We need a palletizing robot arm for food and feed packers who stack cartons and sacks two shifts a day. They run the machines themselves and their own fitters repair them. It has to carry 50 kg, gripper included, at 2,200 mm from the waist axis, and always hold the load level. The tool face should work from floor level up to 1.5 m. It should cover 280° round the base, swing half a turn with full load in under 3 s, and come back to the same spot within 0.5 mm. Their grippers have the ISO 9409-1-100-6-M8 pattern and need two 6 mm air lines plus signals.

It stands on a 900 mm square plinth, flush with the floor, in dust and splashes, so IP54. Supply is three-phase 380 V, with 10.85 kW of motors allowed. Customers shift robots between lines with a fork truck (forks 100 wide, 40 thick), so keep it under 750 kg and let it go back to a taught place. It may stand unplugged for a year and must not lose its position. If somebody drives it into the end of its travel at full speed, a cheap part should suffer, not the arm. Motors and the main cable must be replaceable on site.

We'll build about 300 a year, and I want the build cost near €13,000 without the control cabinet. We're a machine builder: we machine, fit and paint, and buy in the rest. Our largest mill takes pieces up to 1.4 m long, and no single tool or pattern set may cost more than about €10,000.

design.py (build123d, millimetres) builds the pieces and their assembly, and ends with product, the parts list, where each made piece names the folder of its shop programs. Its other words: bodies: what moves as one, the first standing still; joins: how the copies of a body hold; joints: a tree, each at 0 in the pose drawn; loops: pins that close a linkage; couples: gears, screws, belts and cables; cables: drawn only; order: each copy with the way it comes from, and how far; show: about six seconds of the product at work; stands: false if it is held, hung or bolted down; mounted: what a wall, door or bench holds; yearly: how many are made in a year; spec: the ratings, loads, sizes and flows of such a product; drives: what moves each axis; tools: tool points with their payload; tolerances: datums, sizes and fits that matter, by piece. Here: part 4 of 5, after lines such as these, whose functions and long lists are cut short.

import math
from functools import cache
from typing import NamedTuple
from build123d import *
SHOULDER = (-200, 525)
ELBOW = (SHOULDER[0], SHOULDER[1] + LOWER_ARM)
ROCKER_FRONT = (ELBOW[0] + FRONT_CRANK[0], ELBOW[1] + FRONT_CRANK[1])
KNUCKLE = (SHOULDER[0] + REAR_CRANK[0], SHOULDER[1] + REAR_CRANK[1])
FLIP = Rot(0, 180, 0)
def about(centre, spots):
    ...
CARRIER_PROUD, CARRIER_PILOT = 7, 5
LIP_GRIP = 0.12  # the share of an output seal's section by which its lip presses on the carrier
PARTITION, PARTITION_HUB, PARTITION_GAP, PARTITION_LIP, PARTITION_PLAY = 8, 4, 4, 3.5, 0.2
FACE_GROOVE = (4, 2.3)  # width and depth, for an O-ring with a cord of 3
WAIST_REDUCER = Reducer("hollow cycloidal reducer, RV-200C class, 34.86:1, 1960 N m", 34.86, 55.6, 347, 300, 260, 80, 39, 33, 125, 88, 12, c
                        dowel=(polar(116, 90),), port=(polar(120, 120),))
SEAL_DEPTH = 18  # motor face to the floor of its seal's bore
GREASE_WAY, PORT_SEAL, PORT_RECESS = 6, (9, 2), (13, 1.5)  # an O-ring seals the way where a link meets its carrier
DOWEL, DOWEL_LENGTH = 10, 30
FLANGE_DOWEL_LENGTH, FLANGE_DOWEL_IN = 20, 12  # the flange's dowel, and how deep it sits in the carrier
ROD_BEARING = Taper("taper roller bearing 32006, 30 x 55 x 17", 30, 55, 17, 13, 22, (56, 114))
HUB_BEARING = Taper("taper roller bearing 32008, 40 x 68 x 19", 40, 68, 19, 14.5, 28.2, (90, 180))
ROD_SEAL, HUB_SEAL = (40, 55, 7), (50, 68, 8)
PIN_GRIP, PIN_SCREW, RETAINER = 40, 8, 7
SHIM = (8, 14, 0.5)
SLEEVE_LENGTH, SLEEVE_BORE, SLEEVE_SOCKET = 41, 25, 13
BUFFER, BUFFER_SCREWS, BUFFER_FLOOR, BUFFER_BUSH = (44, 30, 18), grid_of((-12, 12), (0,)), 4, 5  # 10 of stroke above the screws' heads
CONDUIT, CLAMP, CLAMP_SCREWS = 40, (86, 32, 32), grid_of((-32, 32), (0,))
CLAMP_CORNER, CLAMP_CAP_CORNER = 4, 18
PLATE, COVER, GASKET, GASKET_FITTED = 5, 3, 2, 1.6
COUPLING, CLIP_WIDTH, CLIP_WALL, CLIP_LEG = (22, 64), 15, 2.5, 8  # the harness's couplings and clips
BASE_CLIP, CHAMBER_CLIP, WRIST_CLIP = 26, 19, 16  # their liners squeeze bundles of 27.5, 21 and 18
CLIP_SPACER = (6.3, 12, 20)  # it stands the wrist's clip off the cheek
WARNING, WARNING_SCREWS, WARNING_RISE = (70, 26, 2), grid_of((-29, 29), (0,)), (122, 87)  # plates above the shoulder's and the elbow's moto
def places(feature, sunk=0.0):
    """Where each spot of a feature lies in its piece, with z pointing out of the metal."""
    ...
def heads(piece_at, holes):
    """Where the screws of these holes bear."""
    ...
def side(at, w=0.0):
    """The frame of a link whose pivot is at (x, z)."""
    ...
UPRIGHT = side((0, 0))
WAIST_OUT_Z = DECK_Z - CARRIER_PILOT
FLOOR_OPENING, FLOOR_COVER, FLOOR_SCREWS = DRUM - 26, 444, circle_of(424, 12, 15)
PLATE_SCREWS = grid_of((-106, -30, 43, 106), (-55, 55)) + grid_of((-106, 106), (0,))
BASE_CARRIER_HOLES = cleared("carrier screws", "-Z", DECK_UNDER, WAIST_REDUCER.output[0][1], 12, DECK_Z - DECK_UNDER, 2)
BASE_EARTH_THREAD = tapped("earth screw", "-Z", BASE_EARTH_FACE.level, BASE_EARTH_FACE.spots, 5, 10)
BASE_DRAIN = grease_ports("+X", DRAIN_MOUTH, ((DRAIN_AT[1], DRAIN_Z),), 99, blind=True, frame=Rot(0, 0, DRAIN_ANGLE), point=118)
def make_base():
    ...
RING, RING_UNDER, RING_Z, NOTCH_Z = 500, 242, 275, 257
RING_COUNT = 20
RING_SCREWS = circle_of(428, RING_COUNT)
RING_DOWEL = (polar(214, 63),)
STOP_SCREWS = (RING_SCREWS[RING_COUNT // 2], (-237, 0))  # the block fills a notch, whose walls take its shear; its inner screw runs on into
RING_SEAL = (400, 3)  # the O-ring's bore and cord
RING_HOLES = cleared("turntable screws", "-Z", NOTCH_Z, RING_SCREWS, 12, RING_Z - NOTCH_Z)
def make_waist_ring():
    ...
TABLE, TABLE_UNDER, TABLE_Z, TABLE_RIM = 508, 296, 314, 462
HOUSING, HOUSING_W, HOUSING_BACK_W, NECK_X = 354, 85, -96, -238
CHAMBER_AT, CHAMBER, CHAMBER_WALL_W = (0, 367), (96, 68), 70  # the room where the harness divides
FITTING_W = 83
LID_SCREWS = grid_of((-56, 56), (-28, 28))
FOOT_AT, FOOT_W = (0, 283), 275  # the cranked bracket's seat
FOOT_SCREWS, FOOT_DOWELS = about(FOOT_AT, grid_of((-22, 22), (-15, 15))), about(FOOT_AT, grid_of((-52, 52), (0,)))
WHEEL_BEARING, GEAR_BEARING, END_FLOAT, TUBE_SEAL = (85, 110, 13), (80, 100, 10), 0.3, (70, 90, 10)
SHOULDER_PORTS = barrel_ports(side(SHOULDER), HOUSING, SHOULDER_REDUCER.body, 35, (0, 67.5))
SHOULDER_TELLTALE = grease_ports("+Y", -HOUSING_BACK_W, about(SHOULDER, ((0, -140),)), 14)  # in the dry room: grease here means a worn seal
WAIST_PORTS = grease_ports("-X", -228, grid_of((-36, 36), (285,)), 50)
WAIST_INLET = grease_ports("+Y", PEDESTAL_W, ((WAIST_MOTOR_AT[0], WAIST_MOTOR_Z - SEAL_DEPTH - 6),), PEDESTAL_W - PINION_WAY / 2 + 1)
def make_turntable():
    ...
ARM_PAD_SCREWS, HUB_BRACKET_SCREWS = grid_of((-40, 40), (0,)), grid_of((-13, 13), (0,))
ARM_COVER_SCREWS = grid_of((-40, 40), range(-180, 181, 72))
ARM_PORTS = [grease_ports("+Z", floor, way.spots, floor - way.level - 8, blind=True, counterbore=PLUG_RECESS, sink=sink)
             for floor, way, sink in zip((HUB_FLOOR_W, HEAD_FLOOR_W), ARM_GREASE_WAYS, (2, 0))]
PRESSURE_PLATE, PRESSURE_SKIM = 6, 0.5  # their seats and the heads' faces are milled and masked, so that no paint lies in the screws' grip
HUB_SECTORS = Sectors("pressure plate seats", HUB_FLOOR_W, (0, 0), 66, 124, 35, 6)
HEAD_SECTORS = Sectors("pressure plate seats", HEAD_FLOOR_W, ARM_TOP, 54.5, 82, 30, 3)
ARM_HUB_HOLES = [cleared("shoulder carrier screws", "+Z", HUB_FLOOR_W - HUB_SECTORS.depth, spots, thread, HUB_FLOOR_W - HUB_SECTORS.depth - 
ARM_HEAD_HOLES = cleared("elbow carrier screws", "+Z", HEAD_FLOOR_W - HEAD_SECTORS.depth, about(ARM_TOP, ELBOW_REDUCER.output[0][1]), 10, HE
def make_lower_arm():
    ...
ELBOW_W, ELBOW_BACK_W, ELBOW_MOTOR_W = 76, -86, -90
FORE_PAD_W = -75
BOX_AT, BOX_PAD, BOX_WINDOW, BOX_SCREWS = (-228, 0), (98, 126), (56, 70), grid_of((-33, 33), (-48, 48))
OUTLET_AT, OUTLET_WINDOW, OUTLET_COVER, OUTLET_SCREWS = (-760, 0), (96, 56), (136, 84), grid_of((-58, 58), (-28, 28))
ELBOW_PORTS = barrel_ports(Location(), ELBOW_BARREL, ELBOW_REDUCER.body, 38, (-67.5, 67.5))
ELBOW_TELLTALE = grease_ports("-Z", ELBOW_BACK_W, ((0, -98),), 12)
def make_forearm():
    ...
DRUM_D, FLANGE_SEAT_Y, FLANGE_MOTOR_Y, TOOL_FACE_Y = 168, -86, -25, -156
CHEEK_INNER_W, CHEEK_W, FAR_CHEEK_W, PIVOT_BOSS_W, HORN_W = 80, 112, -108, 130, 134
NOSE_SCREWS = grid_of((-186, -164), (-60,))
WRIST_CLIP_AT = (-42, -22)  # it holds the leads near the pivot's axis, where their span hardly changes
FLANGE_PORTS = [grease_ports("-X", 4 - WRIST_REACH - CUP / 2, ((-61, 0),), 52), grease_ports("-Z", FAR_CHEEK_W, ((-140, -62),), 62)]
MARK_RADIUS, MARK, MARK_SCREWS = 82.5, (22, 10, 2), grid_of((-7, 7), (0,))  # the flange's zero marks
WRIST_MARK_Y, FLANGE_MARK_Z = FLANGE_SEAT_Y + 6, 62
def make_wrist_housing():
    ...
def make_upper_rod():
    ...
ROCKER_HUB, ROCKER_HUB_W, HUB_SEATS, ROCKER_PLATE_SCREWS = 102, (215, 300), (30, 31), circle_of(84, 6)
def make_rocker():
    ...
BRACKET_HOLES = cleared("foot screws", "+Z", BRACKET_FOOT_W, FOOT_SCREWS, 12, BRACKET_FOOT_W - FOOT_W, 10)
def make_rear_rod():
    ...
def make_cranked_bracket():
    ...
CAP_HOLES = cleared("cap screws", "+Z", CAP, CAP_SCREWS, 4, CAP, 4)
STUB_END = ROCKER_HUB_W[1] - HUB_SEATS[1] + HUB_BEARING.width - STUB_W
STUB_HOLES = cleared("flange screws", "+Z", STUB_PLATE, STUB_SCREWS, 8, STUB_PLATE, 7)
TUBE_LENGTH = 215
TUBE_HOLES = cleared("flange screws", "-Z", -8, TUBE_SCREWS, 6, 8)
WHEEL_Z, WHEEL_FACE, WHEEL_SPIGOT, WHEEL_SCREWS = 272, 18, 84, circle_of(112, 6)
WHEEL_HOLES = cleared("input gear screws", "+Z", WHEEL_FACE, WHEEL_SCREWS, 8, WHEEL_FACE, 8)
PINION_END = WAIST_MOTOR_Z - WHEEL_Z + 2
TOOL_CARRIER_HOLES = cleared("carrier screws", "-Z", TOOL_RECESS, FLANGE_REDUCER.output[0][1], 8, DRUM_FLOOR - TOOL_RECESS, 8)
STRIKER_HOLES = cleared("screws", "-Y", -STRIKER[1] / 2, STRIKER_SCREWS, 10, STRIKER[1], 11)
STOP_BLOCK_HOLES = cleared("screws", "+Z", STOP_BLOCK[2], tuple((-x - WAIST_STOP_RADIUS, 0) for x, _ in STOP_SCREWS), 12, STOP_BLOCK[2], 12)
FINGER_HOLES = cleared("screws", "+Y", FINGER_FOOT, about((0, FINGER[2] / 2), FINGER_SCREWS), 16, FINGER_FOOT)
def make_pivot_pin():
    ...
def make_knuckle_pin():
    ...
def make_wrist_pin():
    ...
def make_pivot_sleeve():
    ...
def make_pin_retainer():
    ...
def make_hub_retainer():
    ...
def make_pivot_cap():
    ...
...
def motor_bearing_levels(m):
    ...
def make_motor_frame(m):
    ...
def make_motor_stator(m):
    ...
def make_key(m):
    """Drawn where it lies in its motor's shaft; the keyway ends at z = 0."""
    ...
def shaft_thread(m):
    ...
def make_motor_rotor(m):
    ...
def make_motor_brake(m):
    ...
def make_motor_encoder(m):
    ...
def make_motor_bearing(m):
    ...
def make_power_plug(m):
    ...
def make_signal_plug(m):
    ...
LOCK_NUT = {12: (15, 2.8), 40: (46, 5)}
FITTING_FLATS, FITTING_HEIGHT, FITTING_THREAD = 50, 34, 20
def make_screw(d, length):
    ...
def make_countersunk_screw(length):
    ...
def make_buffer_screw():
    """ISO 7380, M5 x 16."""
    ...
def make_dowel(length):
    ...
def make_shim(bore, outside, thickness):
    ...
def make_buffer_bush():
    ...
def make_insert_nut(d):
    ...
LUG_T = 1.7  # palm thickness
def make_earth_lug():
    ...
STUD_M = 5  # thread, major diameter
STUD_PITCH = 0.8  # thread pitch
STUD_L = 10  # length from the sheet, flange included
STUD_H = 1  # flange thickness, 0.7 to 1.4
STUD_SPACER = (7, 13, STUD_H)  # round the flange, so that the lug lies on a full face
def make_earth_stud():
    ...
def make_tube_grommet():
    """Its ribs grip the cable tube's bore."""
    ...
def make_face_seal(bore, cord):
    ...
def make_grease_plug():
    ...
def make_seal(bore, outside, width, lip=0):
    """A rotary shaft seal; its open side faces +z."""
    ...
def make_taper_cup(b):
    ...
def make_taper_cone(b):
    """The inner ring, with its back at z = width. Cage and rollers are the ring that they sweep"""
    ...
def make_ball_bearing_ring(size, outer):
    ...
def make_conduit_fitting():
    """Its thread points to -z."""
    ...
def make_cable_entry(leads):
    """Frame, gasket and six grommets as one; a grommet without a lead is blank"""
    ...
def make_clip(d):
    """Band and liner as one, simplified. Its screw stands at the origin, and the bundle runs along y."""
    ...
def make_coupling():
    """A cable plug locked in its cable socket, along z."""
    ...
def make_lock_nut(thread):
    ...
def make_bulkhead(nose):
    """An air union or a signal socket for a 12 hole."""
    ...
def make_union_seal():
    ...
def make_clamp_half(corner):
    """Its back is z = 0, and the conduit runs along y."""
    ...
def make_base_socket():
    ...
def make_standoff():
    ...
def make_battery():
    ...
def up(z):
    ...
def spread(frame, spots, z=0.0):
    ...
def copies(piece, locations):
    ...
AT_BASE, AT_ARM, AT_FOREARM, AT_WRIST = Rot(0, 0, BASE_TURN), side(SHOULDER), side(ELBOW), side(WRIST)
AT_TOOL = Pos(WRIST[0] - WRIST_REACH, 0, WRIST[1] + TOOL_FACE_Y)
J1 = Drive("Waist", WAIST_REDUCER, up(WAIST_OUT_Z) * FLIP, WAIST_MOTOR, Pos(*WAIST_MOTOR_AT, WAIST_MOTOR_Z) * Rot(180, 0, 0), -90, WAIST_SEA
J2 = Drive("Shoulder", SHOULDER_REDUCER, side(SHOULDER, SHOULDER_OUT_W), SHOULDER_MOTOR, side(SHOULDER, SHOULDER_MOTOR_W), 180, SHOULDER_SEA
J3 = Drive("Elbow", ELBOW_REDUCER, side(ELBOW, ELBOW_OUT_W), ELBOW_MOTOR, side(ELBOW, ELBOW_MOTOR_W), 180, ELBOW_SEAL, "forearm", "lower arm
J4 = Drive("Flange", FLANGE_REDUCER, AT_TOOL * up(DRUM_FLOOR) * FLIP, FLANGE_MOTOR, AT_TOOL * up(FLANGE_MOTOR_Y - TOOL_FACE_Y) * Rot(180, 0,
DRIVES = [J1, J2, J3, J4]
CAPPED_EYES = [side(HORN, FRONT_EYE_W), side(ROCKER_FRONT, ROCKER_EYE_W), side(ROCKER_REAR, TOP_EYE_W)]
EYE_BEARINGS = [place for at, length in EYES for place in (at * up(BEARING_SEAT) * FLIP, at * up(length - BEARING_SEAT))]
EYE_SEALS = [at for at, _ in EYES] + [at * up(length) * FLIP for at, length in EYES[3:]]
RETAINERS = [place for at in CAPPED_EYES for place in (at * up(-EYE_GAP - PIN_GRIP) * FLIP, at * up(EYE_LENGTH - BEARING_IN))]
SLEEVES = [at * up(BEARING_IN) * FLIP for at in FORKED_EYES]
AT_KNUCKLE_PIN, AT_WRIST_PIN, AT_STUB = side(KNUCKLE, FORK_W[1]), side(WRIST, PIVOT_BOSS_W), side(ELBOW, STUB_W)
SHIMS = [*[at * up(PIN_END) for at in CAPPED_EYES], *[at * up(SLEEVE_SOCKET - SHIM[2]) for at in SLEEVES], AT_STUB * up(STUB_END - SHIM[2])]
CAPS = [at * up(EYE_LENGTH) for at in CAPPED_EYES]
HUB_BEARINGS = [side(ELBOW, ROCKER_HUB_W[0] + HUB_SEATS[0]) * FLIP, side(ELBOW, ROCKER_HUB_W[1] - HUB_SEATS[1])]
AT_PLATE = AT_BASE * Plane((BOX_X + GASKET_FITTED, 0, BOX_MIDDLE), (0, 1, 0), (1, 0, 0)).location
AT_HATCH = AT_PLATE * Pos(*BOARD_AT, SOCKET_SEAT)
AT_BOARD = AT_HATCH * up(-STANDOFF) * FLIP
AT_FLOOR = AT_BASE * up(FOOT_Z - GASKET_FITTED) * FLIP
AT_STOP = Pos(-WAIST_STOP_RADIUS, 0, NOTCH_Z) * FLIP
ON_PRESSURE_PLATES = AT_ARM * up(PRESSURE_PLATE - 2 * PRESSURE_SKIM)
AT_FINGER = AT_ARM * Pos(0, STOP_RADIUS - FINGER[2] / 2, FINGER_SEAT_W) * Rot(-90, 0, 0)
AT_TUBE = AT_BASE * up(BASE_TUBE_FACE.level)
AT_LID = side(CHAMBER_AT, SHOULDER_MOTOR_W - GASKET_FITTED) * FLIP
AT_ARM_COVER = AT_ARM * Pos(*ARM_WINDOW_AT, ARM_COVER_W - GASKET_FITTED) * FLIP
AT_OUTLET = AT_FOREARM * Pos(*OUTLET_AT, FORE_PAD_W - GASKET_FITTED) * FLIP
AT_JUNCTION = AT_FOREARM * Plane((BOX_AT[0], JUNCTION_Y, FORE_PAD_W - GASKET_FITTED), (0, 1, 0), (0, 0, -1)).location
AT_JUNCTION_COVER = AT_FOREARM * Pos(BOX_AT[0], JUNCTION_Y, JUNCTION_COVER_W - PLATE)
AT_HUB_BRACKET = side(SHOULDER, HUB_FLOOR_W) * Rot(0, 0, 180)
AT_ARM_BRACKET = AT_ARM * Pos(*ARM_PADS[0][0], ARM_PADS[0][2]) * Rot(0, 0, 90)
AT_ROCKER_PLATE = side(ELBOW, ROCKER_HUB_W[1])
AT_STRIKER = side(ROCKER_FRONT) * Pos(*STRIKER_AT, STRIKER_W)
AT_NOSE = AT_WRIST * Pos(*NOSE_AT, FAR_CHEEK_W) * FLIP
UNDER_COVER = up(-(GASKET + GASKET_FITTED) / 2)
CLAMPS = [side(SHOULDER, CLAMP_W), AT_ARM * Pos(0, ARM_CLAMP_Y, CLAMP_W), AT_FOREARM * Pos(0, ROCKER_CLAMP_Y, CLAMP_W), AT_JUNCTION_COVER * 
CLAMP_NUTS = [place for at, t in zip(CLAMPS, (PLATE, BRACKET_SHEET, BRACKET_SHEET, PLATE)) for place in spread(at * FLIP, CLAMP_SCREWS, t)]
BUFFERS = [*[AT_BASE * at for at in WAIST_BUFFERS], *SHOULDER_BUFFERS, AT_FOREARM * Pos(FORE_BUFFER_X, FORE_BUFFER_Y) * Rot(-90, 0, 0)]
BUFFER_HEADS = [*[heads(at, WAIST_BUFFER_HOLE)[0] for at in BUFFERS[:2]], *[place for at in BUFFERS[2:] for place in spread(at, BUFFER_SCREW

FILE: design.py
MARKS = [AT_TOOL * Plane((-MARK_RADIUS, 0, z), (0, way, 0), (-1, 0, 0)).location for z, way in ((WRIST_MARK_Y - TOOL_FACE_Y, 1), (FLANGE_MARK_Z, -1))]
WARNINGS = [side(SHOULDER, HOUSING_BACK_W) * Pos(0, WARNING_RISE[0]) * FLIP, AT_FOREARM * Pos(0, WARNING_RISE[1], ELBOW_BACK_W) * FLIP]
# each reducer has a port on its motor's side and one on its output's, so that new grease drives the old through it
GREASE_PLUGS = [place for at, *ports in ((Location(), WAIST_PORTS, *SHOULDER_PORTS), (AT_FOREARM, *ELBOW_PORTS), (AT_WRIST, *FLANGE_PORTS), (Location(), WAIST_INLET), (AT_BASE, BASE_DRAIN),
                                         (AT_ARM, *ARM_PORTS), (J4.at, FLANGE_DRAIN), (Location(), SHOULDER_TELLTALE), (AT_FOREARM, ELBOW_TELLTALE))
                for port in ports for place in heads(at, port)]
PORT_SEALS = [place for d in DRIVES for place in spread(d.carrier_at, d.reducer.port, PORT_RECESS[1] / 2)]
DOWELS = [*spread(up(RING_Z - 16), RING_DOWEL), *spread(UPRIGHT, FOOT_DOWELS, FOOT_W - 12), *[place for d in (J1, J2, J3) for place in spread(d.carrier_at, d.reducer.dowel, -DOWEL_LENGTH / 2)]]
# earth lugs on the connector plate's stud, the base, the junction cover's stud and the junction box
EARTHS = [AT_PLATE * Pos(*EARTH_AT, -STUD_H) * FLIP * Rot(0, 0, 118), *heads(AT_BASE, BASE_EARTH_THREAD),
          AT_JUNCTION_COVER * Pos(*COVER_EARTH_AT, PLATE + STUD_H), AT_JUNCTION * Pos(*BOX_EARTH_AT, JUNCTION_FLOOR) * Rot(0, 0, 90)]
ENTRIES = [AT_LID * up(PLATE), AT_JUNCTION_COVER * JUNCTION_ENTRY * Rot(180, 0, 0), AT_OUTLET * up(PLATE)]
AT_HARNESS_BRACKET = AT_PLATE * Plane((*HARNESS_BRACKET_AT, 0), (0, -1, 0), (0, 0, -1)).location
AT_CHAMBER_BRACKET = side(CHAMBER_BRACKET_AT, CHAMBER_WALL_W) * Plane((0, 0, 0), (0, -1, 0), (0, 0, -1)).location
AT_HARNESS_CLIP = heads(AT_HARNESS_BRACKET, HARNESS_BRACKET_HOLE)[0] * Rot(0, 0, 180)
AT_CHAMBER_CLIP = heads(AT_CHAMBER_BRACKET, CHAMBER_BRACKET_HOLES[1])[0] * Rot(0, 0, 180)
AT_WRIST_CLIP = AT_WRIST * Pos(*WRIST_CLIP_AT, FAR_CHEEK_W - CLIP_SPACER[2]) * FLIP * Rot(0, 0, -90)
# the junction box's two upper screws also hold the couplings' clips
BOX_HEADS = heads(AT_JUNCTION, JUNCTION_HOLES)
COUPLING_CLIPS = [BOX_HEADS[3] * Rot(0, 0, 90), BOX_HEADS[1] * Rot(0, 0, -90)]
COUPLING_X, COUPLING_Y, COUPLING_Z = 8, BOX_SCREWS[3][0] - CLIP_LEG - COUPLING[0] / 2, JUNCTION_FLOOR + CLIP_WALL + COUPLING[0] / 2
COUPLINGS = [AT_JUNCTION * Pos(COUPLING_X, way * COUPLING_Y, COUPLING_Z) for way in (1, -1)]
# bulkhead fittings: the outer face of the wall, its thickness, the thread
NOSE_PORTS = [AT_NOSE * Pos(NOSE_BEND, v, u) * Rot(0, 90, 0) for u, v in NOSE_FITTINGS]
BULKHEADS = [*[(at, SOCKET_SEAT, 12) for at in spread(AT_PLATE, AIR_INLETS, SOCKET_SEAT)], *[(at, BRACKET_SHEET, 12) for at in NOSE_PORTS]]
CONDUIT_ENDS = [(side(CHAMBER_AT, FITTING_W), FITTING_W - CHAMBER_WALL_W, 40),
                (AT_JUNCTION * Pos(JUNCTION[0] / 2, 0, JUNCTION_INLET) * Rot(0, 90, 30), (JUNCTION[0] - JUNCTION_ROOM[0]) / 2, 40)]
AIR_UNIONS, TOOL_SOCKETS = [at for at, *_ in BULKHEADS[:4]], NOSE_PORTS[2:]
NUTS = {size: [at * up(-wall) * FLIP for at, wall, thread in BULKHEADS + CONDUIT_ENDS if thread == size] for size in LOCK_NUT}

# socket cap screws, class 12.9: thread and length
SCREWS = {
    "Waist case screw": (12, 40), "Waist motor screw": (12, 35), "Shoulder case screw": (12, 40), "Shoulder motor screw": (12, 35),
    "Shoulder gear screw": (8, 90), "Elbow case screw": (10, 30), "Elbow motor screw": (8, 25), "Elbow gear screw": (8, 110),
    "Flange case screw": (6, 25), "Flange motor screw": (6, 20), "Flange gear screw": (5, 35), "Waist gear screw": (8, 60),
    "Wheel screw": (8, 20), "Tube screw": (6, 16), "Waist carrier screw": (12, 35), "Ring screw": (12, 35),
    "Stop block screw": (12, 50), "Long stop screw": (12, 70), "Foot screw": (12, 45), "Hub screw": (10, 65), "Large hub screw": (12, 70),
    "Elbow carrier screw": (10, 60), "Flange carrier screw": (8, 20), "Cap screw": (4, 10), "Stub shaft screw": (8, 20),
    "Striker screw": (10, 30), "Zero mark screw": (3, 8), "Bracket screw": (6, 16), "Clip screw": (6, 16), "Cable entry screw": (5, 20),
    "Rocker plate screw": (5, 12), "Clamp screw": (6, 70), "Junction box screw": (6, 20), "Junction cover screw": (5, 16),
    "Lid screw": (5, 16), "Arm cover screw": (5, 16), "Outlet cover screw": (5, 16), "Nose bracket screw": (5, 12),
    "Floor cover screw": (5, 12), "Connector plate screw": (5, 16), "Socket screw": (4, 10), "Earth screw": (5, 8),
    "Hatch screw": (4, 10), "Board screw": (3, 6), "Finger screw": (16, 60), "Partition screw": (5, 20), "Clip bracket screw": (5, 12),
    "Wrist clip screw": (6, 35), "Warning screw": (3, 8),
}


def screw(name):
    return make_screw(*SCREWS[name])


if __name__ == "__main__":
    assembly = Compound(children=[
        AT_BASE * make_base(),  # Base-1
        Location() * make_waist_ring(),  # Waist ring-1
        Location() * make_turntable(),  # Turntable-1
        AT_ARM * make_lower_arm(),  # Lower arm-1
        AT_FOREARM * make_forearm(),  # Forearm-1
        AT_WRIST * make_wrist_housing(),  # Wrist housing-1
        AT_TOOL * make_tool_flange(),  # Tool flange-1
        UPRIGHT * make_cranked_bracket(),  # Cranked bracket-1
        side(KNUCKLE) * make_rear_rod(),  # Rear rod-1
        side(ELBOW) * make_rocker(),  # Rocker-1
        side(ROCKER_FRONT) * make_upper_rod(),  # Upper rod-1

        J1.at * make_reducer_case(J1.reducer),  # Waist reducer case-1
        J1.carrier_at * make_reducer_carrier(J1.reducer),  # Waist reducer carrier-1
        *copies(make_ball_row(J1.reducer), [J1.at * up(z) for z in J1.reducer.rows]),  # Waist main bearing balls
        *copies(make_cycloid_disc(J1.reducer), J1.discs),  # Waist cycloid disc
        *copies(make_crankshaft(J1.reducer), J1.cranks),  # Waist crankshaft
        J1.at * up(-CARRIER_PROUD) * FLIP * make_seal(*J1.reducer.seal, LIP_GRIP),  # Waist output seal-1
        J1.at * up(-J1.reducer.seat - O_RING_IN) * make_o_ring(J1.reducer),  # Waist O-ring-1
        *copies(screw("Waist case screw"), heads(J1.at, case_holes(J1.reducer))),  # Waist case screw
        J1.motor_at * make_motor_frame(J1.motor),  # Waist motor frame-1
        J1.motor_at * make_motor_stator(J1.motor),  # Waist motor stator-1
        J1.rotor_at * make_motor_rotor(J1.motor),  # Waist motor rotor-1
        J1.motor_at * make_motor_brake(J1.motor),  # Waist motor brake-1
        J1.motor_at * make_motor_encoder(J1.motor),  # Waist motor encoder-1
        *copies(make_motor_bearing(J1.motor), [J1.motor_at * up(z) for z in motor_bearing_levels(J1.motor)]),  # Waist motor bearing
        J1.motor_at * Pos(J1.motor.power_at) * make_power_plug(J1.motor),  # Waist power plug-1
        J1.motor_at * Pos(J1.motor.signal_at) * make_signal_plug(J1.motor),  # Waist signal plug-1
        *copies(screw("Waist motor screw"), spread(J1.motor_at * FLIP, J1.motor.screws, J1.motor.plate)),  # Waist motor screw
        J1.rotor_at * up(SEAL_DEPTH - J1.seal[2]) * make_seal(*J1.seal),  # Waist motor seal-1
        J1.rotor_at * up(J1.motor.keyway_end) * make_key(J1.motor),  # Waist key-1

        J2.at * make_reducer_case(J2.reducer),  # Shoulder reducer case-1
        J2.carrier_at * make_reducer_carrier(J2.reducer),  # Shoulder reducer carrier-1
        *copies(make_ball_row(J2.reducer), [J2.at * up(z) for z in J2.reducer.rows]),  # Shoulder main bearing balls
        *copies(make_cycloid_disc(J2.reducer), J2.discs),  # Shoulder cycloid disc
        *copies(make_crankshaft(J2.reducer), J2.cranks),  # Shoulder crankshaft
        J2.at * up(-CARRIER_PROUD) * FLIP * make_seal(*J2.reducer.seal, LIP_GRIP),  # Shoulder output seal-1
        J2.at * up(-J2.reducer.seat - O_RING_IN) * make_o_ring(J2.reducer),  # Shoulder O-ring-1
        *copies(screw("Shoulder case screw"), heads(J2.at, case_holes(J2.reducer))),  # Shoulder case screw
        J2.motor_at * make_motor_frame(J2.motor),  # Shoulder motor frame-1
        J2.motor_at * make_motor_stator(J2.motor),  # Shoulder motor stator-1
        J2.rotor_at * make_motor_rotor(J2.motor),  # Shoulder motor rotor-1
        J2.motor_at * make_motor_brake(J2.motor),  # Shoulder motor brake-1
        J2.motor_at * make_motor_encoder(J2.motor),  # Shoulder motor encoder-1
        *copies(make_motor_bearing(J2.motor), [J2.motor_at * up(z) for z in motor_bearing_levels(J2.motor)]),  # Shoulder motor bearing
        J2.motor_at * Pos(J2.motor.power_at) * make_power_plug(J2.motor),  # Shoulder power plug-1
        J2.motor_at * Pos(J2.motor.signal_at) * make_signal_plug(J2.motor),  # Shoulder signal plug-1
        *copies(screw("Shoulder motor screw"), spread(J2.motor_at * FLIP, J2.motor.screws, J2.motor.plate)),  # Shoulder motor screw
        J2.partition_at * make_shoulder_partition(),  # Shoulder partition-1
        J2.partition_at * up(FACE_GROOVE[1] / 2) * make_face_seal(*J2.reducer.partition_seal),  # Shoulder partition seal-1
        *copies(screw("Partition screw"), heads(J2.partition_at, partition_holes(J2.reducer))),  # Partition screw
        J2.partition_at * up(PARTITION - PARTITION_LIP - J2.seal[2]) * make_seal(*J2.seal),  # Shoulder motor seal-1
        J2.rotor_at * up(J2.motor.keyway_end) * make_key(J2.motor),  # Shoulder key-1
        J2.rotor_at * make_input_gear(J2.reducer, J2.motor, J2.span),  # Shoulder input gear-1
        J2.gear_screw_at * screw("Shoulder gear screw"),  # Shoulder gear screw-1

        J3.at * make_reducer_case(J3.reducer),  # Elbow reducer case-1
        J3.carrier_at * make_reducer_carrier(J3.reducer),  # Elbow reducer carrier-1
        *copies(make_ball_row(J3.reducer), [J3.at * up(z) for z in J3.reducer.rows]),  # Elbow main bearing balls
        *copies(make_cycloid_disc(J3.reducer), J3.discs),  # Elbow cycloid disc
        *copies(make_crankshaft(J3.reducer), J3.cranks),  # Elbow crankshaft
        J3.at * up(-CARRIER_PROUD) * FLIP * make_seal(*J3.reducer.seal, LIP_GRIP),  # Elbow output seal-1
        J3.at * up(-J3.reducer.seat - O_RING_IN) * make_o_ring(J3.reducer),  # Elbow O-ring-1
        *copies(screw("Elbow case screw"), heads(J3.at, case_holes(J3.reducer))),  # Elbow case screw
        J3.motor_at * make_motor_frame(J3.motor),  # Elbow motor frame-1
        J3.motor_at * make_motor_stator(J3.motor),  # Elbow motor stator-1
        J3.rotor_at * make_motor_rotor(J3.motor),  # Elbow motor rotor-1
        J3.motor_at * make_motor_brake(J3.motor),  # Elbow motor brake-1
        J3.motor_at * make_motor_encoder(J3.motor),  # Elbow motor encoder-1
        *copies(make_motor_bearing(J3.motor), [J3.motor_at * up(z) for z in motor_bearing_levels(J3.motor)]),  # Elbow motor bearing
        J3.motor_at * Pos(J3.motor.power_at) * make_power_plug(J3.motor),  # Elbow power plug-1
        J3.motor_at * Pos(J3.motor.signal_at) * make_signal_plug(J3.motor),  # Elbow signal plug-1
        *copies(screw("Elbow motor screw"), spread(J3.motor_at * FLIP, J3.motor.screws, J3.motor.plate)),  # Elbow motor screw
        J3.partition_at * make_elbow_partition(),  # Elbow partition-1
        J3.partition_at * up(FACE_GROOVE[1] / 2) * make_face_seal(*J3.reducer.partition_seal),  # Elbow partition seal-1
        *copies(screw("Partition screw"), heads(J3.partition_at, partition_holes(J3.reducer))),  # Partition screw
        J3.partition_at * up(PARTITION - PARTITION_LIP - J3.seal[2]) * make_seal(*J3.seal),  # Elbow motor seal-1
        J3.rotor_at * up(J3.motor.keyway_end) * make_key(J3.motor),  # Elbow key-1
        J3.rotor_at * make_input_gear(J3.reducer, J3.motor, J3.span),  # Elbow input gear-1
        J3.gear_screw_at * screw("Elbow gear screw"),  # Elbow gear screw-1

        J4.at * make_reducer_case(J4.reducer),  # Flange reducer case-1
        J4.carrier_at * make_reducer_carrier(J4.reducer),  # Flange reducer carrier-1
        *copies(make_ball_row(J4.reducer), [J4.at * up(z) for z in J4.reducer.rows]),  # Flange main bearing balls
        *copies(make_cycloid_disc(J4.reducer), J4.discs),  # Flange cycloid disc
        *copies(make_crankshaft(J4.reducer), J4.cranks),  # Flange crankshaft
        J4.at * up(-CARRIER_PROUD) * FLIP * make_seal(*J4.reducer.seal, LIP_GRIP),  # Flange output seal-1
        J4.at * up(-J4.reducer.seat - O_RING_IN) * make_o_ring(J4.reducer),  # Flange O-ring-1
        *copies(screw("Flange case screw"), heads(J4.at, case_holes(J4.reducer))),  # Flange case screw
        J4.motor_at * make_motor_frame(J4.motor),  # Flange motor frame-1
        J4.motor_at * make_motor_stator(J4.motor),  # Flange motor stator-1
        J4.rotor_at * make_motor_rotor(J4.motor),  # Flange motor rotor-1
        J4.motor_at * make_motor_brake(J4.motor),  # Flange motor brake-1
        J4.motor_at * make_motor_encoder(J4.motor),  # Flange motor encoder-1
        *copies(make_motor_bearing(J4.motor), [J4.motor_at * up(z) for z in motor_bearing_levels(J4.motor)]),  # Flange motor bearing
        J4.motor_at * Pos(J4.motor.power_at) * make_power_plug(J4.motor),  # Flange power plug-1
        J4.motor_at * Pos(J4.motor.signal_at) * make_signal_plug(J4.motor),  # Flange signal plug-1
        *copies(screw("Flange motor screw"), spread(J4.motor_at * FLIP, J4.motor.screws, J4.motor.plate)),  # Flange motor screw
        J4.rotor_at * up(SEAL_DEPTH - J4.seal[2]) * make_seal(*J4.seal),  # Flange motor seal-1
        J4.rotor_at * up(J4.motor.keyway_end) * make_key(J4.motor),  # Flange key-1
        J4.rotor_at * make_input_gear(J4.reducer, J4.motor, J4.span),  # Flange input gear-1
        J4.gear_screw_at * screw("Flange gear screw"),  # Flange gear screw-1

        up(WHEEL_Z) * make_centre_gear(),  # Waist input gear-1
        up(WHEEL_Z) * make_waist_wheel(),  # Waist wheel-1
        J1.rotor_at * make_waist_pinion(),  # Waist pinion-1
        J1.rotor_at * up(PINION_END) * screw("Waist gear screw"),  # Waist gear screw-1
        *copies(screw("Wheel screw"), heads(up(WHEEL_Z), WHEEL_HOLES)),  # Wheel screw
        up(TABLE_UNDER) * make_ball_bearing_ring(WHEEL_BEARING, outer=False),  # Wheel bearing inner ring-1
        up(TABLE_UNDER) * make_ball_bearing_ring(WHEEL_BEARING, outer=True),  # Wheel bearing outer ring-1
        up(GEAR_BEARING_Z) * make_ball_bearing_ring(GEAR_BEARING, outer=False),  # Gear bearing inner ring-1
        up(GEAR_BEARING_Z) * make_ball_bearing_ring(GEAR_BEARING, outer=True),  # Gear bearing outer ring-1
        AT_TUBE * make_cable_tube(),  # Cable tube-1
        *copies(make_tube_grommet(), [AT_TUBE * up(TUBE_HOLES.level) * FLIP, AT_TUBE * up(TUBE_LENGTH)]),  # Tube grommet
        *copies(screw("Tube screw"), heads(AT_TUBE, TUBE_HOLES)),  # Tube screw
        *copies(make_seal(*TUBE_SEAL), [up(WAIST_OUT_Z + 1), up(TABLE_UNDER + 26) * FLIP]),  # Tube seal
        *copies(screw("Waist carrier screw"), heads(AT_BASE, BASE_CARRIER_HOLES)),  # Waist carrier screw
        *copies(screw("Ring screw"), [at for at, spot in zip(places(RING_HOLES), RING_SCREWS) if spot not in STOP_SCREWS]),  # Ring screw
        up(RING_Z - FACE_GROOVE[1] / 2) * make_face_seal(*RING_SEAL),  # Ring seal-1
        AT_STOP * make_stop_block(),  # Stop block-1
        heads(AT_STOP, STOP_BLOCK_HOLES)[0] * screw("Long stop screw"),  # Long stop screw-1
        heads(AT_STOP, STOP_BLOCK_HOLES)[1] * screw("Stop block screw"),  # Stop block screw-1
        *copies(make_dowel(DOWEL_LENGTH), DOWELS),  # Dowel
        J4.carrier_at * Pos(*J4.reducer.dowel[0], -FLANGE_DOWEL_IN) * make_dowel(FLANGE_DOWEL_LENGTH),  # Flange dowel-1
        *copies(screw("Foot screw"), heads(UPRIGHT, BRACKET_HOLES)),  # Foot screw
        *copies(make_hub_pressure_plate(), [AT_ARM * at for at in places(HUB_SECTORS, HUB_SECTORS.depth + PRESSURE_SKIM)]),  # Hub pressure plate
        *copies(make_elbow_pressure_plate(), [AT_ARM * at for at in places(HEAD_SECTORS, HEAD_SECTORS.depth + PRESSURE_SKIM)]),  # Elbow pressure plate
        *copies(screw("Hub screw"), heads(ON_PRESSURE_PLATES, ARM_HUB_HOLES[0])),  # Hub screw
        *copies(screw("Large hub screw"), heads(ON_PRESSURE_PLATES, ARM_HUB_HOLES[1])),  # Large hub screw
        *copies(screw("Elbow carrier screw"), heads(ON_PRESSURE_PLATES, ARM_HEAD_HOLES)),  # Elbow carrier screw
        *copies(screw("Flange carrier screw"), heads(AT_TOOL, TOOL_CARRIER_HOLES)),  # Flange carrier screw
        *copies(make_grease_plug(), GREASE_PLUGS),  # Grease plug
        *copies(make_face_seal(*PORT_SEAL), PORT_SEALS),  # Port seal

        *copies(make_taper_cup(ROD_BEARING), EYE_BEARINGS),  # Pivot bearing outer ring
        *copies(make_taper_cone(ROD_BEARING), EYE_BEARINGS),  # Pivot bearing inner ring
        *copies(make_seal(*ROD_SEAL), EYE_SEALS),  # Pivot seal
        *copies(make_pivot_pin(), CAPPED_EYES),  # Pivot pin
        *copies(make_shim(*SHIM), SHIMS),  # Preload shim
        *copies(make_pin_retainer(), RETAINERS),  # Pin retainer
        *copies(make_countersunk_screw(20), [at * up(RETAINER - 0.04) for at in [*RETAINERS, AT_STUB * up(STUB_END)]]),  # Retainer screw
        *copies(make_pivot_cap(), CAPS),  # Pivot cap
        AT_KNUCKLE_PIN * make_knuckle_pin(),  # Knuckle pin-1
        AT_WRIST_PIN * make_wrist_pin(),  # Wrist pin-1
        *copies(screw("Cap screw"), [place for at in [*CAPS, AT_KNUCKLE_PIN, AT_WRIST_PIN] for place in heads(at, CAP_HOLES)]),  # Cap screw
        *copies(make_pivot_sleeve(), SLEEVES),  # Pivot sleeve
        *copies(make_countersunk_screw(45), [at * up(SLEEVE_LENGTH - 0.04) for at in SLEEVES]),  # Sleeve screw
        AT_STUB * make_stub_shaft(),  # Stub shaft-1
        *copies(screw("Stub shaft screw"), heads(AT_STUB, STUB_HOLES)),  # Stub shaft screw
        *copies(make_taper_cup(HUB_BEARING), HUB_BEARINGS),  # Hub bearing outer ring
        *copies(make_taper_cone(HUB_BEARING), HUB_BEARINGS),  # Hub bearing inner ring
        side(ELBOW, ROCKER_HUB_W[0]) * make_seal(*HUB_SEAL),  # Hub seal-1
        AT_STUB * up(STUB_END) * make_hub_retainer(),  # Hub retainer-1

        *copies(make_waist_buffer(), BUFFERS[:2]),  # Waist buffer
        *copies(make_buffer(), BUFFERS[2:]),  # Buffer
        *copies(make_buffer_bush(), [place for at in BUFFERS[2:] for place in spread(at, BUFFER_SCREWS)]),  # Buffer bush
        *copies(make_buffer_screw(), BUFFER_HEADS),  # Buffer screw
        AT_FINGER * make_stop_finger(),  # Stop finger-1
        *copies(screw("Finger screw"), heads(AT_FINGER, FINGER_HOLES)),  # Finger screw
        AT_STRIKER * make_striker(),  # Striker-1
        *copies(screw("Striker screw"), heads(AT_STRIKER, STRIKER_HOLES)),  # Striker screw
        *copies(make_zero_mark(), MARKS),  # Zero mark
        *copies(screw("Zero mark screw"), [place for at in MARKS for place in spread(at, MARK_SCREWS, MARK[2])]),  # Zero mark screw
        *copies(make_warning_plate(), WARNINGS),  # Warning plate
        *copies(screw("Warning screw"), [place for at in WARNINGS for place in spread(at, WARNING_SCREWS, WARNING[2])]),  # Warning screw

        AT_HUB_BRACKET * make_hub_bracket(),  # Hub bracket-1
        AT_ARM_BRACKET * make_arm_bracket(),  # Arm bracket-1
        *copies(screw("Bracket screw"), spread(AT_HUB_BRACKET, HUB_BRACKET_SCREWS, PLATE) + spread(AT_ARM_BRACKET * Rot(0, 0, 90), ARM_PAD_SCREWS, BRACKET_SHEET)),  # Bracket screw
        AT_ROCKER_PLATE * make_rocker_plate(),  # Rocker plate-1
        *copies(screw("Rocker plate screw"), spread(AT_ROCKER_PLATE, ROCKER_PLATE_SCREWS, BRACKET_SHEET)),  # Rocker plate screw
        *copies(make_clamp_half(CLAMP_CORNER), CLAMPS),  # Conduit clamp half
        *copies(make_clamp_half(CLAMP_CAP_CORNER), [at * up(2 * CLAMP[2]) * FLIP for at in CLAMPS]),  # Conduit clamp cap
        *copies(screw("Clamp screw"), [place for at in CLAMPS for place in spread(at, CLAMP_SCREWS, 2 * CLAMP[2] - 8)]),  # Clamp screw
        *copies(make_insert_nut(6), CLAMP_NUTS),  # Clamp nut
        *copies(make_conduit_fitting(), [at for at, *_ in CONDUIT_ENDS]),  # Conduit fitting
        *copies(make_lock_nut(40), NUTS[40]),  # Conduit nut
        AT_JUNCTION * make_junction_box(),  # Junction box-1
        AT_FOREARM * Pos(*BOX_AT, FORE_PAD_W) * UNDER_COVER * make_forearm_gasket(),  # Forearm gasket-1
        *copies(screw("Junction box screw"), [*BOX_HEADS[::2], *[at * up(CLIP_WALL) for at in COUPLING_CLIPS]]),  # Junction box screw
        *copies(make_clip(COUPLING[0]), COUPLING_CLIPS),  # Coupling clip
        COUPLINGS[0] * Rot(0, 90, 0) * make_coupling(),  # Power coupling-1
        COUPLINGS[1] * Rot(0, 90, 0) * make_coupling(),  # Signal coupling-1
        AT_JUNCTION_COVER * make_junction_cover(),  # Junction cover-1
        AT_JUNCTION_COVER * up(PLATE + GASKET_FITTED) * UNDER_COVER * make_junction_gasket(),  # Junction gasket-1
        *copies(screw("Junction cover screw"), spread(AT_JUNCTION_COVER * FLIP, JUNCTION_SCREWS)),  # Junction cover screw
        AT_LID * make_chamber_lid(),  # Chamber lid-1
        AT_LID * UNDER_COVER * make_lid_gasket(),  # Lid gasket-1
        *copies(screw("Lid screw"), spread(AT_LID, LID_SCREWS, PLATE)),  # Lid screw
        AT_ARM_COVER * make_arm_cover(),  # Arm cover-1
        AT_ARM_COVER * UNDER_COVER * make_arm_gasket(),  # Arm gasket-1
        *copies(screw("Arm cover screw"), spread(AT_ARM_COVER, ARM_COVER_SCREWS, COVER)),  # Arm cover screw
        AT_OUTLET * make_outlet_cover(),  # Outlet cover-1
        AT_OUTLET * UNDER_COVER * make_outlet_gasket(),  # Outlet gasket-1
        *copies(screw("Outlet cover screw"), spread(AT_OUTLET, OUTLET_SCREWS, PLATE)),  # Outlet cover screw
        ENTRIES[0] * make_cable_entry(LID_LEADS),  # Lid cable entry-1
        ENTRIES[1] * make_cable_entry(JUNCTION_LEADS),  # Junction cable entry-1
        ENTRIES[2] * make_cable_entry(OUTLET_LEADS),  # Outlet cable entry-1
        *copies(screw("Cable entry screw"), [place for at in ENTRIES for place in heads(at, ENTRY_HOLES)]),  # Cable entry screw
        AT_HARNESS_BRACKET * make_harness_bracket(),  # Harness bracket-1
        AT_CHAMBER_BRACKET * make_chamber_bracket(),  # Chamber bracket-1
        *copies(screw("Clip bracket screw"), spread(AT_HARNESS_BRACKET, HARNESS_BRACKET_SCREWS, PLATE) + heads(AT_CHAMBER_BRACKET, CHAMBER_BRACKET_HOLES[0])),  # Clip bracket screw
        AT_HARNESS_CLIP * make_clip(BASE_CLIP),  # Harness clip-1
        AT_CHAMBER_CLIP * make_clip(CHAMBER_CLIP),  # Chamber clip-1
        *copies(screw("Clip screw"), [at * up(CLIP_WALL) for at in (AT_HARNESS_CLIP, AT_CHAMBER_CLIP)]),  # Clip screw
        *copies(make_insert_nut(6), [AT_HARNESS_CLIP * up(-PLATE) * FLIP, AT_CHAMBER_CLIP * up(-BRACKET_SHEET) * FLIP]),  # Clip nut
        AT_WRIST_CLIP * FLIP * make_shim(*CLIP_SPACER),  # Clip spacer-1
        AT_WRIST_CLIP * make_clip(WRIST_CLIP),  # Wrist clip-1
        AT_WRIST_CLIP * up(CLIP_WALL) * screw("Wrist clip screw"),  # Wrist clip screw-1
        *copies(make_lock_nut(12), NUTS[12]),  # Small nut
        AT_NOSE * make_nose_bracket(),  # Nose bracket-1
        *copies(screw("Nose bracket screw"), [at * FLIP for at in spread(AT_WRIST, NOSE_SCREWS, FAR_CHEEK_W - BRACKET_SHEET)]),  # Nose bracket screw
        *copies(make_bulkhead(14), AIR_UNIONS),  # Air union
        *copies(make_union_seal(), [at * UNDER_COVER for at in AIR_UNIONS[:2]]),  # Union seal
        *copies(make_bulkhead(13), TOOL_SOCKETS),  # Tool socket
        AT_FLOOR * make_floor_cover(),  # Floor cover-1
        AT_FLOOR * UNDER_COVER * make_floor_gasket(),  # Floor gasket-1
        *copies(screw("Floor cover screw"), spread(AT_FLOOR, FLOOR_SCREWS, FLOOR_SHEET)),  # Floor cover screw
        AT_PLATE * make_connector_plate(),  # Connector plate-1
        AT_PLATE * UNDER_COVER * make_connector_gasket(),  # Connector gasket-1
        *copies(screw("Connector plate screw"), spread(AT_PLATE, PLATE_SCREWS, PLATE)),  # Connector plate screw
        *copies(make_socket_gasket(), [at * UNDER_COVER for at in spread(AT_PLATE, SOCKETS, SOCKET_SEAT)]),  # Socket gasket
        AT_PLATE * Pos(*SOCKETS[0], SOCKET_SEAT) * make_base_socket(),  # Power socket-1
        AT_PLATE * Pos(*SOCKETS[1], SOCKET_SEAT) * make_base_socket(),  # Signal socket-1
        *copies(screw("Socket screw"), [place for at in SOCKETS for place in spread(AT_PLATE, about(at, SOCKET_SCREWS), SOCKET_SEAT + 4)]),  # Socket screw
        *copies(make_earth_lug(), EARTHS),  # Earth lug
        *copies(make_earth_stud(), [at * up(-STUD_H) for at in EARTHS[::2]]),  # Earth stud
        *copies(make_shim(*STUD_SPACER), [at * up(-STUD_H) for at in EARTHS[::2]]),  # Earth spacer
        *copies(make_insert_nut(5), [at * up(LUG_T) for at in EARTHS[::2]]),  # Earth nut
        *copies(screw("Earth screw"), [at * up(LUG_T) for at in EARTHS[1::2]]),  # Earth screw
        AT_HATCH * make_battery_hatch(),  # Battery hatch-1
        AT_HATCH * UNDER_COVER * make_hatch_gasket(),  # Hatch gasket-1
        *copies(screw("Hatch screw"), spread(AT_HATCH, HATCH_SCREWS, BRACKET_SHEET)),  # Hatch screw
        *copies(make_standoff(), spread(AT_BOARD, BOARD_SCREWS, -STANDOFF)),  # Stand-off
        AT_BOARD * make_battery_board(),  # Battery board-1
        AT_BOARD * up(BOARD[2]) * make_battery(),  # Battery-1
        *copies(screw("Board screw"), spread(AT_BOARD, BOARD_SCREWS, BOARD[2])),  # Board screw
    ])


# ---------------------------------------------------------------- pieces
RED, BLACK = "#b00e14 paint", "#1b1b1d paint"


def made(material, finish, *names):
    return {name: {"folder": name.lower().replace(" ", "_"), "material": material, "finish": finish} for name in names}


def bought(name, material, finish, grams, *threads):
    return {"bought": name, "material": material, "finish": finish, "grams": round(grams, 1), **({"threads": list(threads)} if threads else {})}


def thread(male, d, pitch, z0, z1):
    return {"male": male, "d": d, "pitch": pitch, "from": [0, 0, z0], "to": [0, 0, z1]}


def threads_of(*features):
    return [{"male": False, "d": f.d, "pitch": f.pitch, "from": [u, v, f.level], "to": [u, v, f.level - f.depth]} for f in features for u, v in f.spots]


def seal_piece(size):
    return bought("rotary shaft seal %d x %d x %d, type A, nbr" % size, "rubber", "black rubber", (size[1] ** 2 - size[0] ** 2) * size[2] / 580)


def drive_pieces(d):
    """Each unit's mass is shared out over its parts; the harness's two plugs count as the motor's"""
    r, m = d.reducer, d.motor
    gearing = {"reducer case": (0.31, "blackened steel"), "reducer carrier": (0.38, "ground steel", *threads_of(*carrier_threads(r))), "main bearing balls": (0.006, "ground steel"),
               "cycloid disc": (0.085, "ground steel"), "crankshaft": (0.033, "steel"), "input gear": (0.026, "steel", *threads_of(*[CENTRE_GEAR_THREADS] * (d is J1)))}
    motor = {"motor frame": (0.33, "aluminium", BLACK), "motor stator": (0.32, "electrical steel and copper", "copper"), "motor rotor": (0.21, "steel", "steel", *threads_of(shaft_thread(m))),
             "motor brake": (0.1, "steel", "zinc steel"), "motor encoder": (0.01, "plastic", "dark grey plastic"), "motor bearing": (0.007, "steel", "ground steel"),
             "power plug": (0.01, "zinc", "#7d8a14 paint" if d is J2 else BLACK), "signal plug": (0.006, "zinc", "#0f7a22 paint" if d is J2 else BLACK)}
    parts = {**{part: bought(r.name, "hardened steel", finish, 1000 * r.kg * share, *threads) for part, (share, finish, *threads) in gearing.items()},
             **{part: bought(m.name, material, finish, 1000 * m.kg * share, *threads) for part, (share, material, finish, *threads) in motor.items()},
             "output seal": {**seal_piece(r.seal), "bought": r.name}, "O-ring": bought(r.name, "rubber NBR", "black rubber", r.body / 60),
             "motor seal": seal_piece(d.seal),
             "key": bought("shaft key %d x %d x %d, round ends" % m.key, "steel C45", "steel", math.prod(m.key) / 136)}
    return {f"{d.name} {part}": entry for part, entry in parts.items()}


PIECES = {
    **made("cast iron", BLACK, "Base"),
    **made("cast iron", RED, "Waist ring", "Turntable"),
    **made("aluminium A356", RED, "Lower arm", "Forearm", "Wrist housing"),
    **made("ductile iron", BLACK, "Cranked bracket", "Rear rod", "Rocker", "Upper rod"),
    **made("alloy steel 42CrMo4", "blackened steel", "Pivot pin", "Knuckle pin", "Wrist pin", "Stub shaft", "Pivot sleeve"),  # from quenched and tempered bar
    **made("alloy steel 42CrMo4", "steel", "Waist wheel", "Waist pinion"),
    **made("steel C45", "blackened steel", "Tool flange", "Pin retainer", "Hub retainer", "Cable tube", "Pivot cap", "Stop block"),
    **made("structural steel S355", BLACK, "Striker", "Junction cover"),
    **made("mild steel S235", BLACK, "Hub bracket", "Arm bracket", "Rocker plate", "Nose bracket", "Connector plate", "Battery hatch", "Floor cover"),
    **made("aluminium 6061-T6", BLACK, "Junction box"),
    **made("mild steel S235", RED, "Chamber lid", "Arm cover", "Outlet cover"),
    **made("stainless steel 304", "stainless steel", "Zero mark"),
    **made("mild steel S235", "#f2b705 paint", "Warning plate"),
    **made("rubber NBR", "black rubber", "Floor gasket", "Connector gasket", "Lid gasket", "Outlet gasket", "Socket gasket", "Hatch gasket", "Junction gasket", "Forearm gasket",
           "Arm gasket"),
    **made("structural steel S355", "blackened steel", "Waist buffer"),
    **made("rubber NBR", "#b8973f plastic", "Buffer"),
    **made("FR4", "green plastic", "Battery board"),
    **made("wear steel 450 HB", RED, "Hub pressure plate", "Elbow pressure plate"),  # bare on the seat and under the heads
    **made("structural steel S355", RED, "Stop finger"),
    **made("aluminium 6061-T6", "aluminium", "Shoulder partition", "Elbow partition"),
    **made("mild steel S235", BLACK, "Harness bracket", "Chamber bracket"),
    **{name: entry for d in DRIVES for name, entry in drive_pieces(d).items()},
    # every screw is set with thread-locking sealant, which also closes the tapped holes that go through a wall; caps and the rocker plate lie in flange sealant
    **{name: {"bought": "ISO4762 M%dx%d" % size, "finish": "blackened steel"} for name, size in SCREWS.items()},
    **{f"{name} bearing {part} ring": bought(b.name, "bearing steel 100Cr6", "ground steel", grams)
       for name, b in (("Pivot", ROD_BEARING), ("Hub", HUB_BEARING)) for part, grams in zip(("outer", "inner"), b.grams)},
    **{f"Wheel bearing {part} ring": bought("ball bearing 6817, 85 x 110 x 13", "bearing steel 100Cr6", "ground steel", 135) for part in ("inner", "outer")},
    **{f"Gear bearing {part} ring": bought(WAIST_REDUCER.name, "bearing steel 100Cr6", "ground steel", 78) for part in ("inner", "outer")},  # a 6816
    "Pivot seal": seal_piece(ROD_SEAL), "Hub seal": seal_piece(HUB_SEAL), "Tube seal": seal_piece(TUBE_SEAL),
    "Retainer screw": {"bought": "ISO10642 M8x20", "finish": "blackened steel"},
    "Sleeve screw": {"bought": "ISO10642 M8x45", "finish": "blackened steel"},
    "Buffer screw": {"bought": "ISO7380 M5x16", "finish": "blackened steel"},
    "Dowel": bought(f"hardened dowel pin {DOWEL} m6 x {DOWEL_LENGTH}, steel, ISO 8734", "hardened steel, 60 HRC", "ground steel", 18.5),
    "Flange dowel": {"bought": f"ISO2338 {DOWEL}x{FLANGE_DOWEL_LENGTH}"},
    **{name: bought("shim ring %g x %g x %g, steel, DIN 988" % size, "steel", "steel", 0.8 * size[2]) for name, size in (("Preload shim", SHIM), ("Earth spacer", STUD_SPACER))},
    "Ring seal": {"bought": "ORING %dx%d" % RING_SEAL}, "Port seal": {"bought": "ORING %dx%d" % PORT_SEAL},
    **{f"{d.name} partition seal": {"bought": "ORING %dx%d" % d.reducer.partition_seal} for d in (J2, J3)},
    "Buffer bush": bought("flanged compression limiter for M5, 7 across, 5 long", "steel", "zinc steel", 0.9),
    **{name: {"bought": "ISO7040 M6", "finish": "blackened steel"} for name in ("Clamp nut", "Clip nut")},
    "Clip spacer": bought("aluminium round spacer M6 x 20, plain, outside 12", "aluminium", "aluminium", 4.4),
    "Earth lug": bought("bare ring terminal 6 mm2, M5", "copper, tinned", "tin", 2.2),
    "Earth stud": bought("weld stud M5 x 10, ISO 13918 PT, steel 4.8, copper plated", "mild steel S235", "copper plated steel", 1.4, thread(True, STUD_M, STUD_PITCH, 2, STUD_L)),
    "Earth nut": {"bought": "ISO7040 M5"},
    "Tube grommet": bought("ribbed plug-in grommet for a 60 mm tube", "rubber", "black rubber", 9),
    "Grease plug": bought("taper screw plug DIN906 M10x1, steel, hexagon socket 5", "steel", "zinc steel", 4, thread(True, 10, 1, 0, -8)),
    **{f"Conduit clamp {part}": bought("conduit clamp for 40 conduit, two halves", "PA6", "#2c2c2e plastic", 60) for part in ("half", "cap")},
    "Conduit fitting": bought("conduit fitting M40x1.5 for 40 conduit", "PA6", "black plastic", 40, thread(True, 40, 1.5, 0, -FITTING_THREAD)),

    **{f"{name} cable entry": bought(f"split cable entry, 65 x 36 cut-out, IP54, with slit grommets for {len(leads)} leads", "PA6", "black plastic", 90)
       for name, leads in (("Lid", LID_LEADS), ("Junction", JUNCTION_LEADS), ("Outlet", OUTLET_LEADS))},
    **{name: bought(f"rubber-lined cable clip DIN 3016, {d} x {CLIP_WIDTH}, for M6", "steel", "zinc steel", 6 + d / 2)
       for name, d in (("Harness clip", BASE_CLIP), ("Chamber clip", CHAMBER_CLIP), ("Wrist clip", WRIST_CLIP), ("Coupling clip", COUPLING[0]))},
    "Power coupling": bought("in-line plug and socket, keyed, 6 x 20 A 630 V and 4 x 2 A contacts with earth", "zinc", "nickel", 90),
    "Signal coupling": bought("in-line plug and socket, keyed, screened, 28 x 2 A contacts", "zinc", "nickel", 80),
    **{name: bought("hex lock nut M%dx1.5, %d across flats, %g high" % (d, *LOCK_NUT[d]), "brass", "nickel", d * d / 80, thread(False, d, 1.5, 0, LOCK_NUT[d][1]))
       for name, d in (("Conduit nut", 40), ("Small nut", 12))},
    "Air union": bought("push-in bulkhead union, 6 mm tube, 10 bar", "brass", "#b02020 plastic", 18, thread(True, 12, 1.5, 0, -14)),
    "Union seal": bought("flat sealing washer 12 x 16 x 2, NBR 80", "rubber NBR", "black rubber", 0.2),
    "Tool socket": bought("tool signal bulkhead socket, keyed, 8 poles, 30 V 2 A", "brass", "nickel", 16, thread(True, 12, 1.5, 0, -14)),
    "Power socket": bought("heavy-duty connector 16B, bulkhead, keyed, 12 x 40 A 690 V and 8 x 16 A contacts with earth", "aluminium", "dark grey paint", 260),
    "Signal socket": bought("heavy-duty connector 16B, bulkhead, keyed, 40 x 10 A contacts with earth", "aluminium", "dark grey paint", 240),
    "Stand-off": bought("hexagon standoff M3 x 10, male-female", "brass", "nickel", 2, thread(True, 3, 0.5, 0, -BRACKET_SHEET), thread(False, 3, 0.5, STANDOFF, STANDOFF - 7)),
    "Battery": bought("primary cell ER26500 3.6 V 8.5 Ah in a board holder", "plastic", "#5a3c8c plastic", 64),
}


# ---------------------------------------------------------------- bodies and joins
def each(name, first, last=None):
    """each(name, 4) names the first four copies, each(name, 5, 8) the next four."""
    return [f"{name}-{k}" for k in (range(first, last + 1) if last else range(1, first + 1))]


def one(*names):
    return [f"{name}-1" for name in names]


def of(d, *parts):
    return one(*[f"{d.name} {part}" for part in parts])


def motor_of(d):
    return of(d, "motor frame", "motor stator", "motor brake", "motor encoder", "power plug", "signal plug") + each(f"{d.name} motor bearing", 2)


def case_of(d):
    return of(d, "reducer case", "output seal", "O-ring")


def carrier_of(d):
    return of(d, "reducer carrier") + each(f"{d.name} main bearing balls", 2)


def case_screws(d):
    return each(f"{d.name} case screw", len(d.reducer.screws))


def partition_screws(d):
    return each("Partition screw", 6) if d is J2 else each("Partition screw", 7, 12)


def housed(d):
    wall = of(d, "partition", "partition seal") + partition_screws(d) if d in (J2, J3) else []
    return motor_of(d) + case_of(d) + case_screws(d) + of(d, "motor seal") + each(f"{d.name} motor screw", 4) + wall


def pair(name, n):
    return each(name, 2 * n - 1, 2 * n)


def cap_screws(eye):
    return each("Cap screw", 4 * eye - 3, 4 * eye)


def in_eye(n):
    """What goes with eye n; the eyes count horn, rocker front, rocker rear, knuckle, wrist."""
    return pair("Pivot bearing outer ring", n) + [f"Pivot seal-{n}"] + ([f"Pivot cap-{n}", *cap_screws(n)] if n < 4 else [f"Pivot seal-{n + 2}"])


def on_pin(n):
    held = [f"Pivot pin-{n}", *pair("Pin retainer", n), *pair("Retainer screw", n)] if n < 4 else [f"Pivot sleeve-{n - 3}", f"Sleeve screw-{n - 3}", *cap_screws(n)]
    return [*pair("Pivot bearing inner ring", n), f"Preload shim-{n}", *held]


def clamp_halves(n):
    return [f"Conduit clamp half-{n}", f"Conduit clamp cap-{n}"]


def clamp(n):
    return clamp_halves(n) + pair("Clamp screw", n) + pair("Clamp nut", n)


EYE_PIECES = one("Upper rod", "Rocker", "Rear rod", "Cranked bracket", "Forearm")
SEAL_HOLDERS = one("Turntable", "Shoulder partition", "Elbow partition", "Wrist housing")
# balls and rollers go with one of their bearing's rings, and a motor's bearing is one piece
BODIES = {
    "base": one("Base"),
    "turntable": [*one("Turntable", "Waist ring", "Ring seal", "Cranked bracket", "Stop block", "Stop block screw", "Long stop screw", "Wheel bearing outer ring"), "Tube seal-2", "Grease plug-9",
                  *housed(J1), *housed(J2), *in_eye(4), *each("Ring screw", RING_COUNT - 1), *each("Dowel", 3), *each("Foot screw", 4), *each("Grease plug", 4), *each("Buffer", 2),
                  *each("Buffer bush", 4), *each("Buffer screw", 3, 6), *one("Chamber lid", "Lid gasket", "Lid cable entry", "Conduit fitting", "Conduit nut"), *each("Lid screw", 4), *each("Cable entry screw", 4),
                  *one("Chamber bracket", "Chamber clip"), *pair("Clip bracket screw", 2), "Clip screw-2", "Clip nut-2", "Grease plug-14", "Warning plate-1", *each("Warning screw", 2)],
    "lower arm": [*one("Lower arm", "Stub shaft", "Hub retainer", "Hub bracket", "Arm bracket", "Arm cover", "Arm gasket"), "Retainer screw-7", "Preload shim-6", *carrier_of(J2), *carrier_of(J3), *clamp(1), *clamp(2),
                  *each("Hub screw", 18), *each("Large hub screw", 6), *each("Elbow carrier screw", 12), *each("Stub shaft screw", 6), *each("Hub bearing inner ring", 2),
                  *each("Hub pressure plate", 3), *each("Elbow pressure plate", 3), *each("Dowel", 5, 6), *each("Port seal", 2, 3), *each("Grease plug", 11, 12),
                  *each("Bracket screw", 4), *each("Arm cover screw", len(ARM_COVER_SCREWS)), "Stop finger-1", *each("Finger screw", 2)],
    "forearm": [*one("Forearm", "Junction box", "Forearm gasket", "Junction cover", "Junction gasket", "Outlet cover", "Outlet gasket"),
                *one("Junction cable entry", "Outlet cable entry", "Power coupling", "Signal coupling"), *each("Coupling clip", 2), "Conduit fitting-2", "Conduit nut-2", "Buffer-3",
                *housed(J3), *in_eye(5), *clamp(4), *each("Grease plug", 5, 6), "Grease plug-15", *each("Buffer bush", 5, 6), *each("Buffer screw", 7, 8), *each("Junction box screw", 4), *each("Junction cover screw", 8),
                *each("Outlet cover screw", 4), *each("Cable entry screw", 5, 12), *each("Earth lug", 3, 4), "Earth stud-2", "Earth spacer-2", "Earth nut-2", "Earth screw-2", "Warning plate-2", *each("Warning screw", 3, 4)],
    "wrist": [*one("Wrist housing", "Wrist pin", "Nose bracket", "Zero mark"), *housed(J4), *on_pin(1), *on_pin(5), *each("Grease plug", 7, 8), *each("Nose bracket screw", 2),
              *each("Air union", 3, 4), *each("Tool socket", 2), *each("Small nut", 3, 6), *each("Zero mark screw", 2), *one("Clip spacer", "Wrist clip", "Wrist clip screw")],
    "flange": ["Tool flange-1", "Flange dowel-1", "Zero mark-2", "Grease plug-13", *carrier_of(J4), *each("Flange carrier screw", 6), *each("Zero mark screw", 3, 4)],
    "rocker": [*one("Rocker", "Rocker plate", "Hub seal"), *in_eye(2), *on_pin(3), *clamp(3), *each("Hub bearing outer ring", 2), *each("Rocker plate screw", 6)],
    "rear rod": [*one("Rear rod", "Knuckle pin"), *in_eye(3), *on_pin(4)],
    "upper rod": [*one("Upper rod", "Striker"), *in_eye(1), *on_pin(2), *each("Striker screw", 2)],
    "waist wheel": [*one("Waist wheel", "Waist input gear", "Wheel bearing inner ring", "Gear bearing inner ring"), *each("Wheel screw", 6)],
    **{f"{d.name.lower()} rotor": of(d, "motor rotor", "key", "gear screw", "pinion" if d is J1 else "input gear") for d in DRIVES},
    **{f"{d.name.lower()} crank {k}": [f"{d.name} crankshaft-{k}"] for d in DRIVES for k in (1, 2, 3)},
    **{f"{d.name.lower()} disc {k}": [f"{d.name} cycloid disc-{k}"] for d in DRIVES for k in (1, 2)},
}
# lip seals are sold 0.2 to 0.4 larger than their bores, and are drawn at the bore's size
JOINS = [
    *[[copy, eye, "press"] for n, eye in enumerate(EYE_PIECES, 1) for copy in in_eye(n) if "ring" in copy or "seal" in copy],
    *[[copy, "Rocker-1", "press"] for copy in ("Hub seal-1", *each("Hub bearing outer ring", 2))],
    *[[*of(d, "motor seal"), holder, "press"] for d, holder in zip(DRIVES, SEAL_HOLDERS)],
    *[[f"Pivot bearing inner ring-{2 * n - 1}", f"Pivot pin-{n}", "press"] for n in (1, 2, 3)],
    ["Tube seal-1", "Waist reducer carrier-1", "press"], ["Tube seal-2", "Turntable-1", "press"],
    *[[copy, "Cable tube-1", "press"] for copy in each("Tube grommet", 2)],
    ["Wheel bearing inner ring-1", "Waist wheel-1", "press"],
    ["Dowel-1", "Waist ring-1", "press"], ["Dowel-2", "Turntable-1", "press"], ["Dowel-3", "Turntable-1", "press"],
    *[[f"Dowel-{k}", *of(d, "reducer carrier"), "press"] for k, d in enumerate((J1, J2, J3), 4)], ["Flange dowel-1", "Flange reducer carrier-1", "press"],
    ["Power coupling-1", "Coupling clip-1", "clamp"], ["Signal coupling-1", "Coupling clip-2", "clamp"],
    ["Earth stud-1", "Connector plate-1", "weld"], ["Earth stud-2", "Junction cover-1", "weld"],
    ["Battery-1", "Battery board-1", "solder"],  # only the holder is soldered; its cell unclips
]


# ---------------------------------------------------------------- motion
def point(frame, x=0.0, y=0.0, z=0.0):
    return [round(v, 4) for v in (frame * Pos(x, y, z)).position]


def way_of(frame, x=0.0, y=0.0, z=1.0):
    return [round(b - a, 4) for a, b in zip(point(frame), point(frame, x, y, z))]


def hinge(name, on, moves, frame, **more):
    return {"name": name, "type": "hinge", "on": on, "moves": moves, "at": point(frame), "axis": way_of(frame), **more}
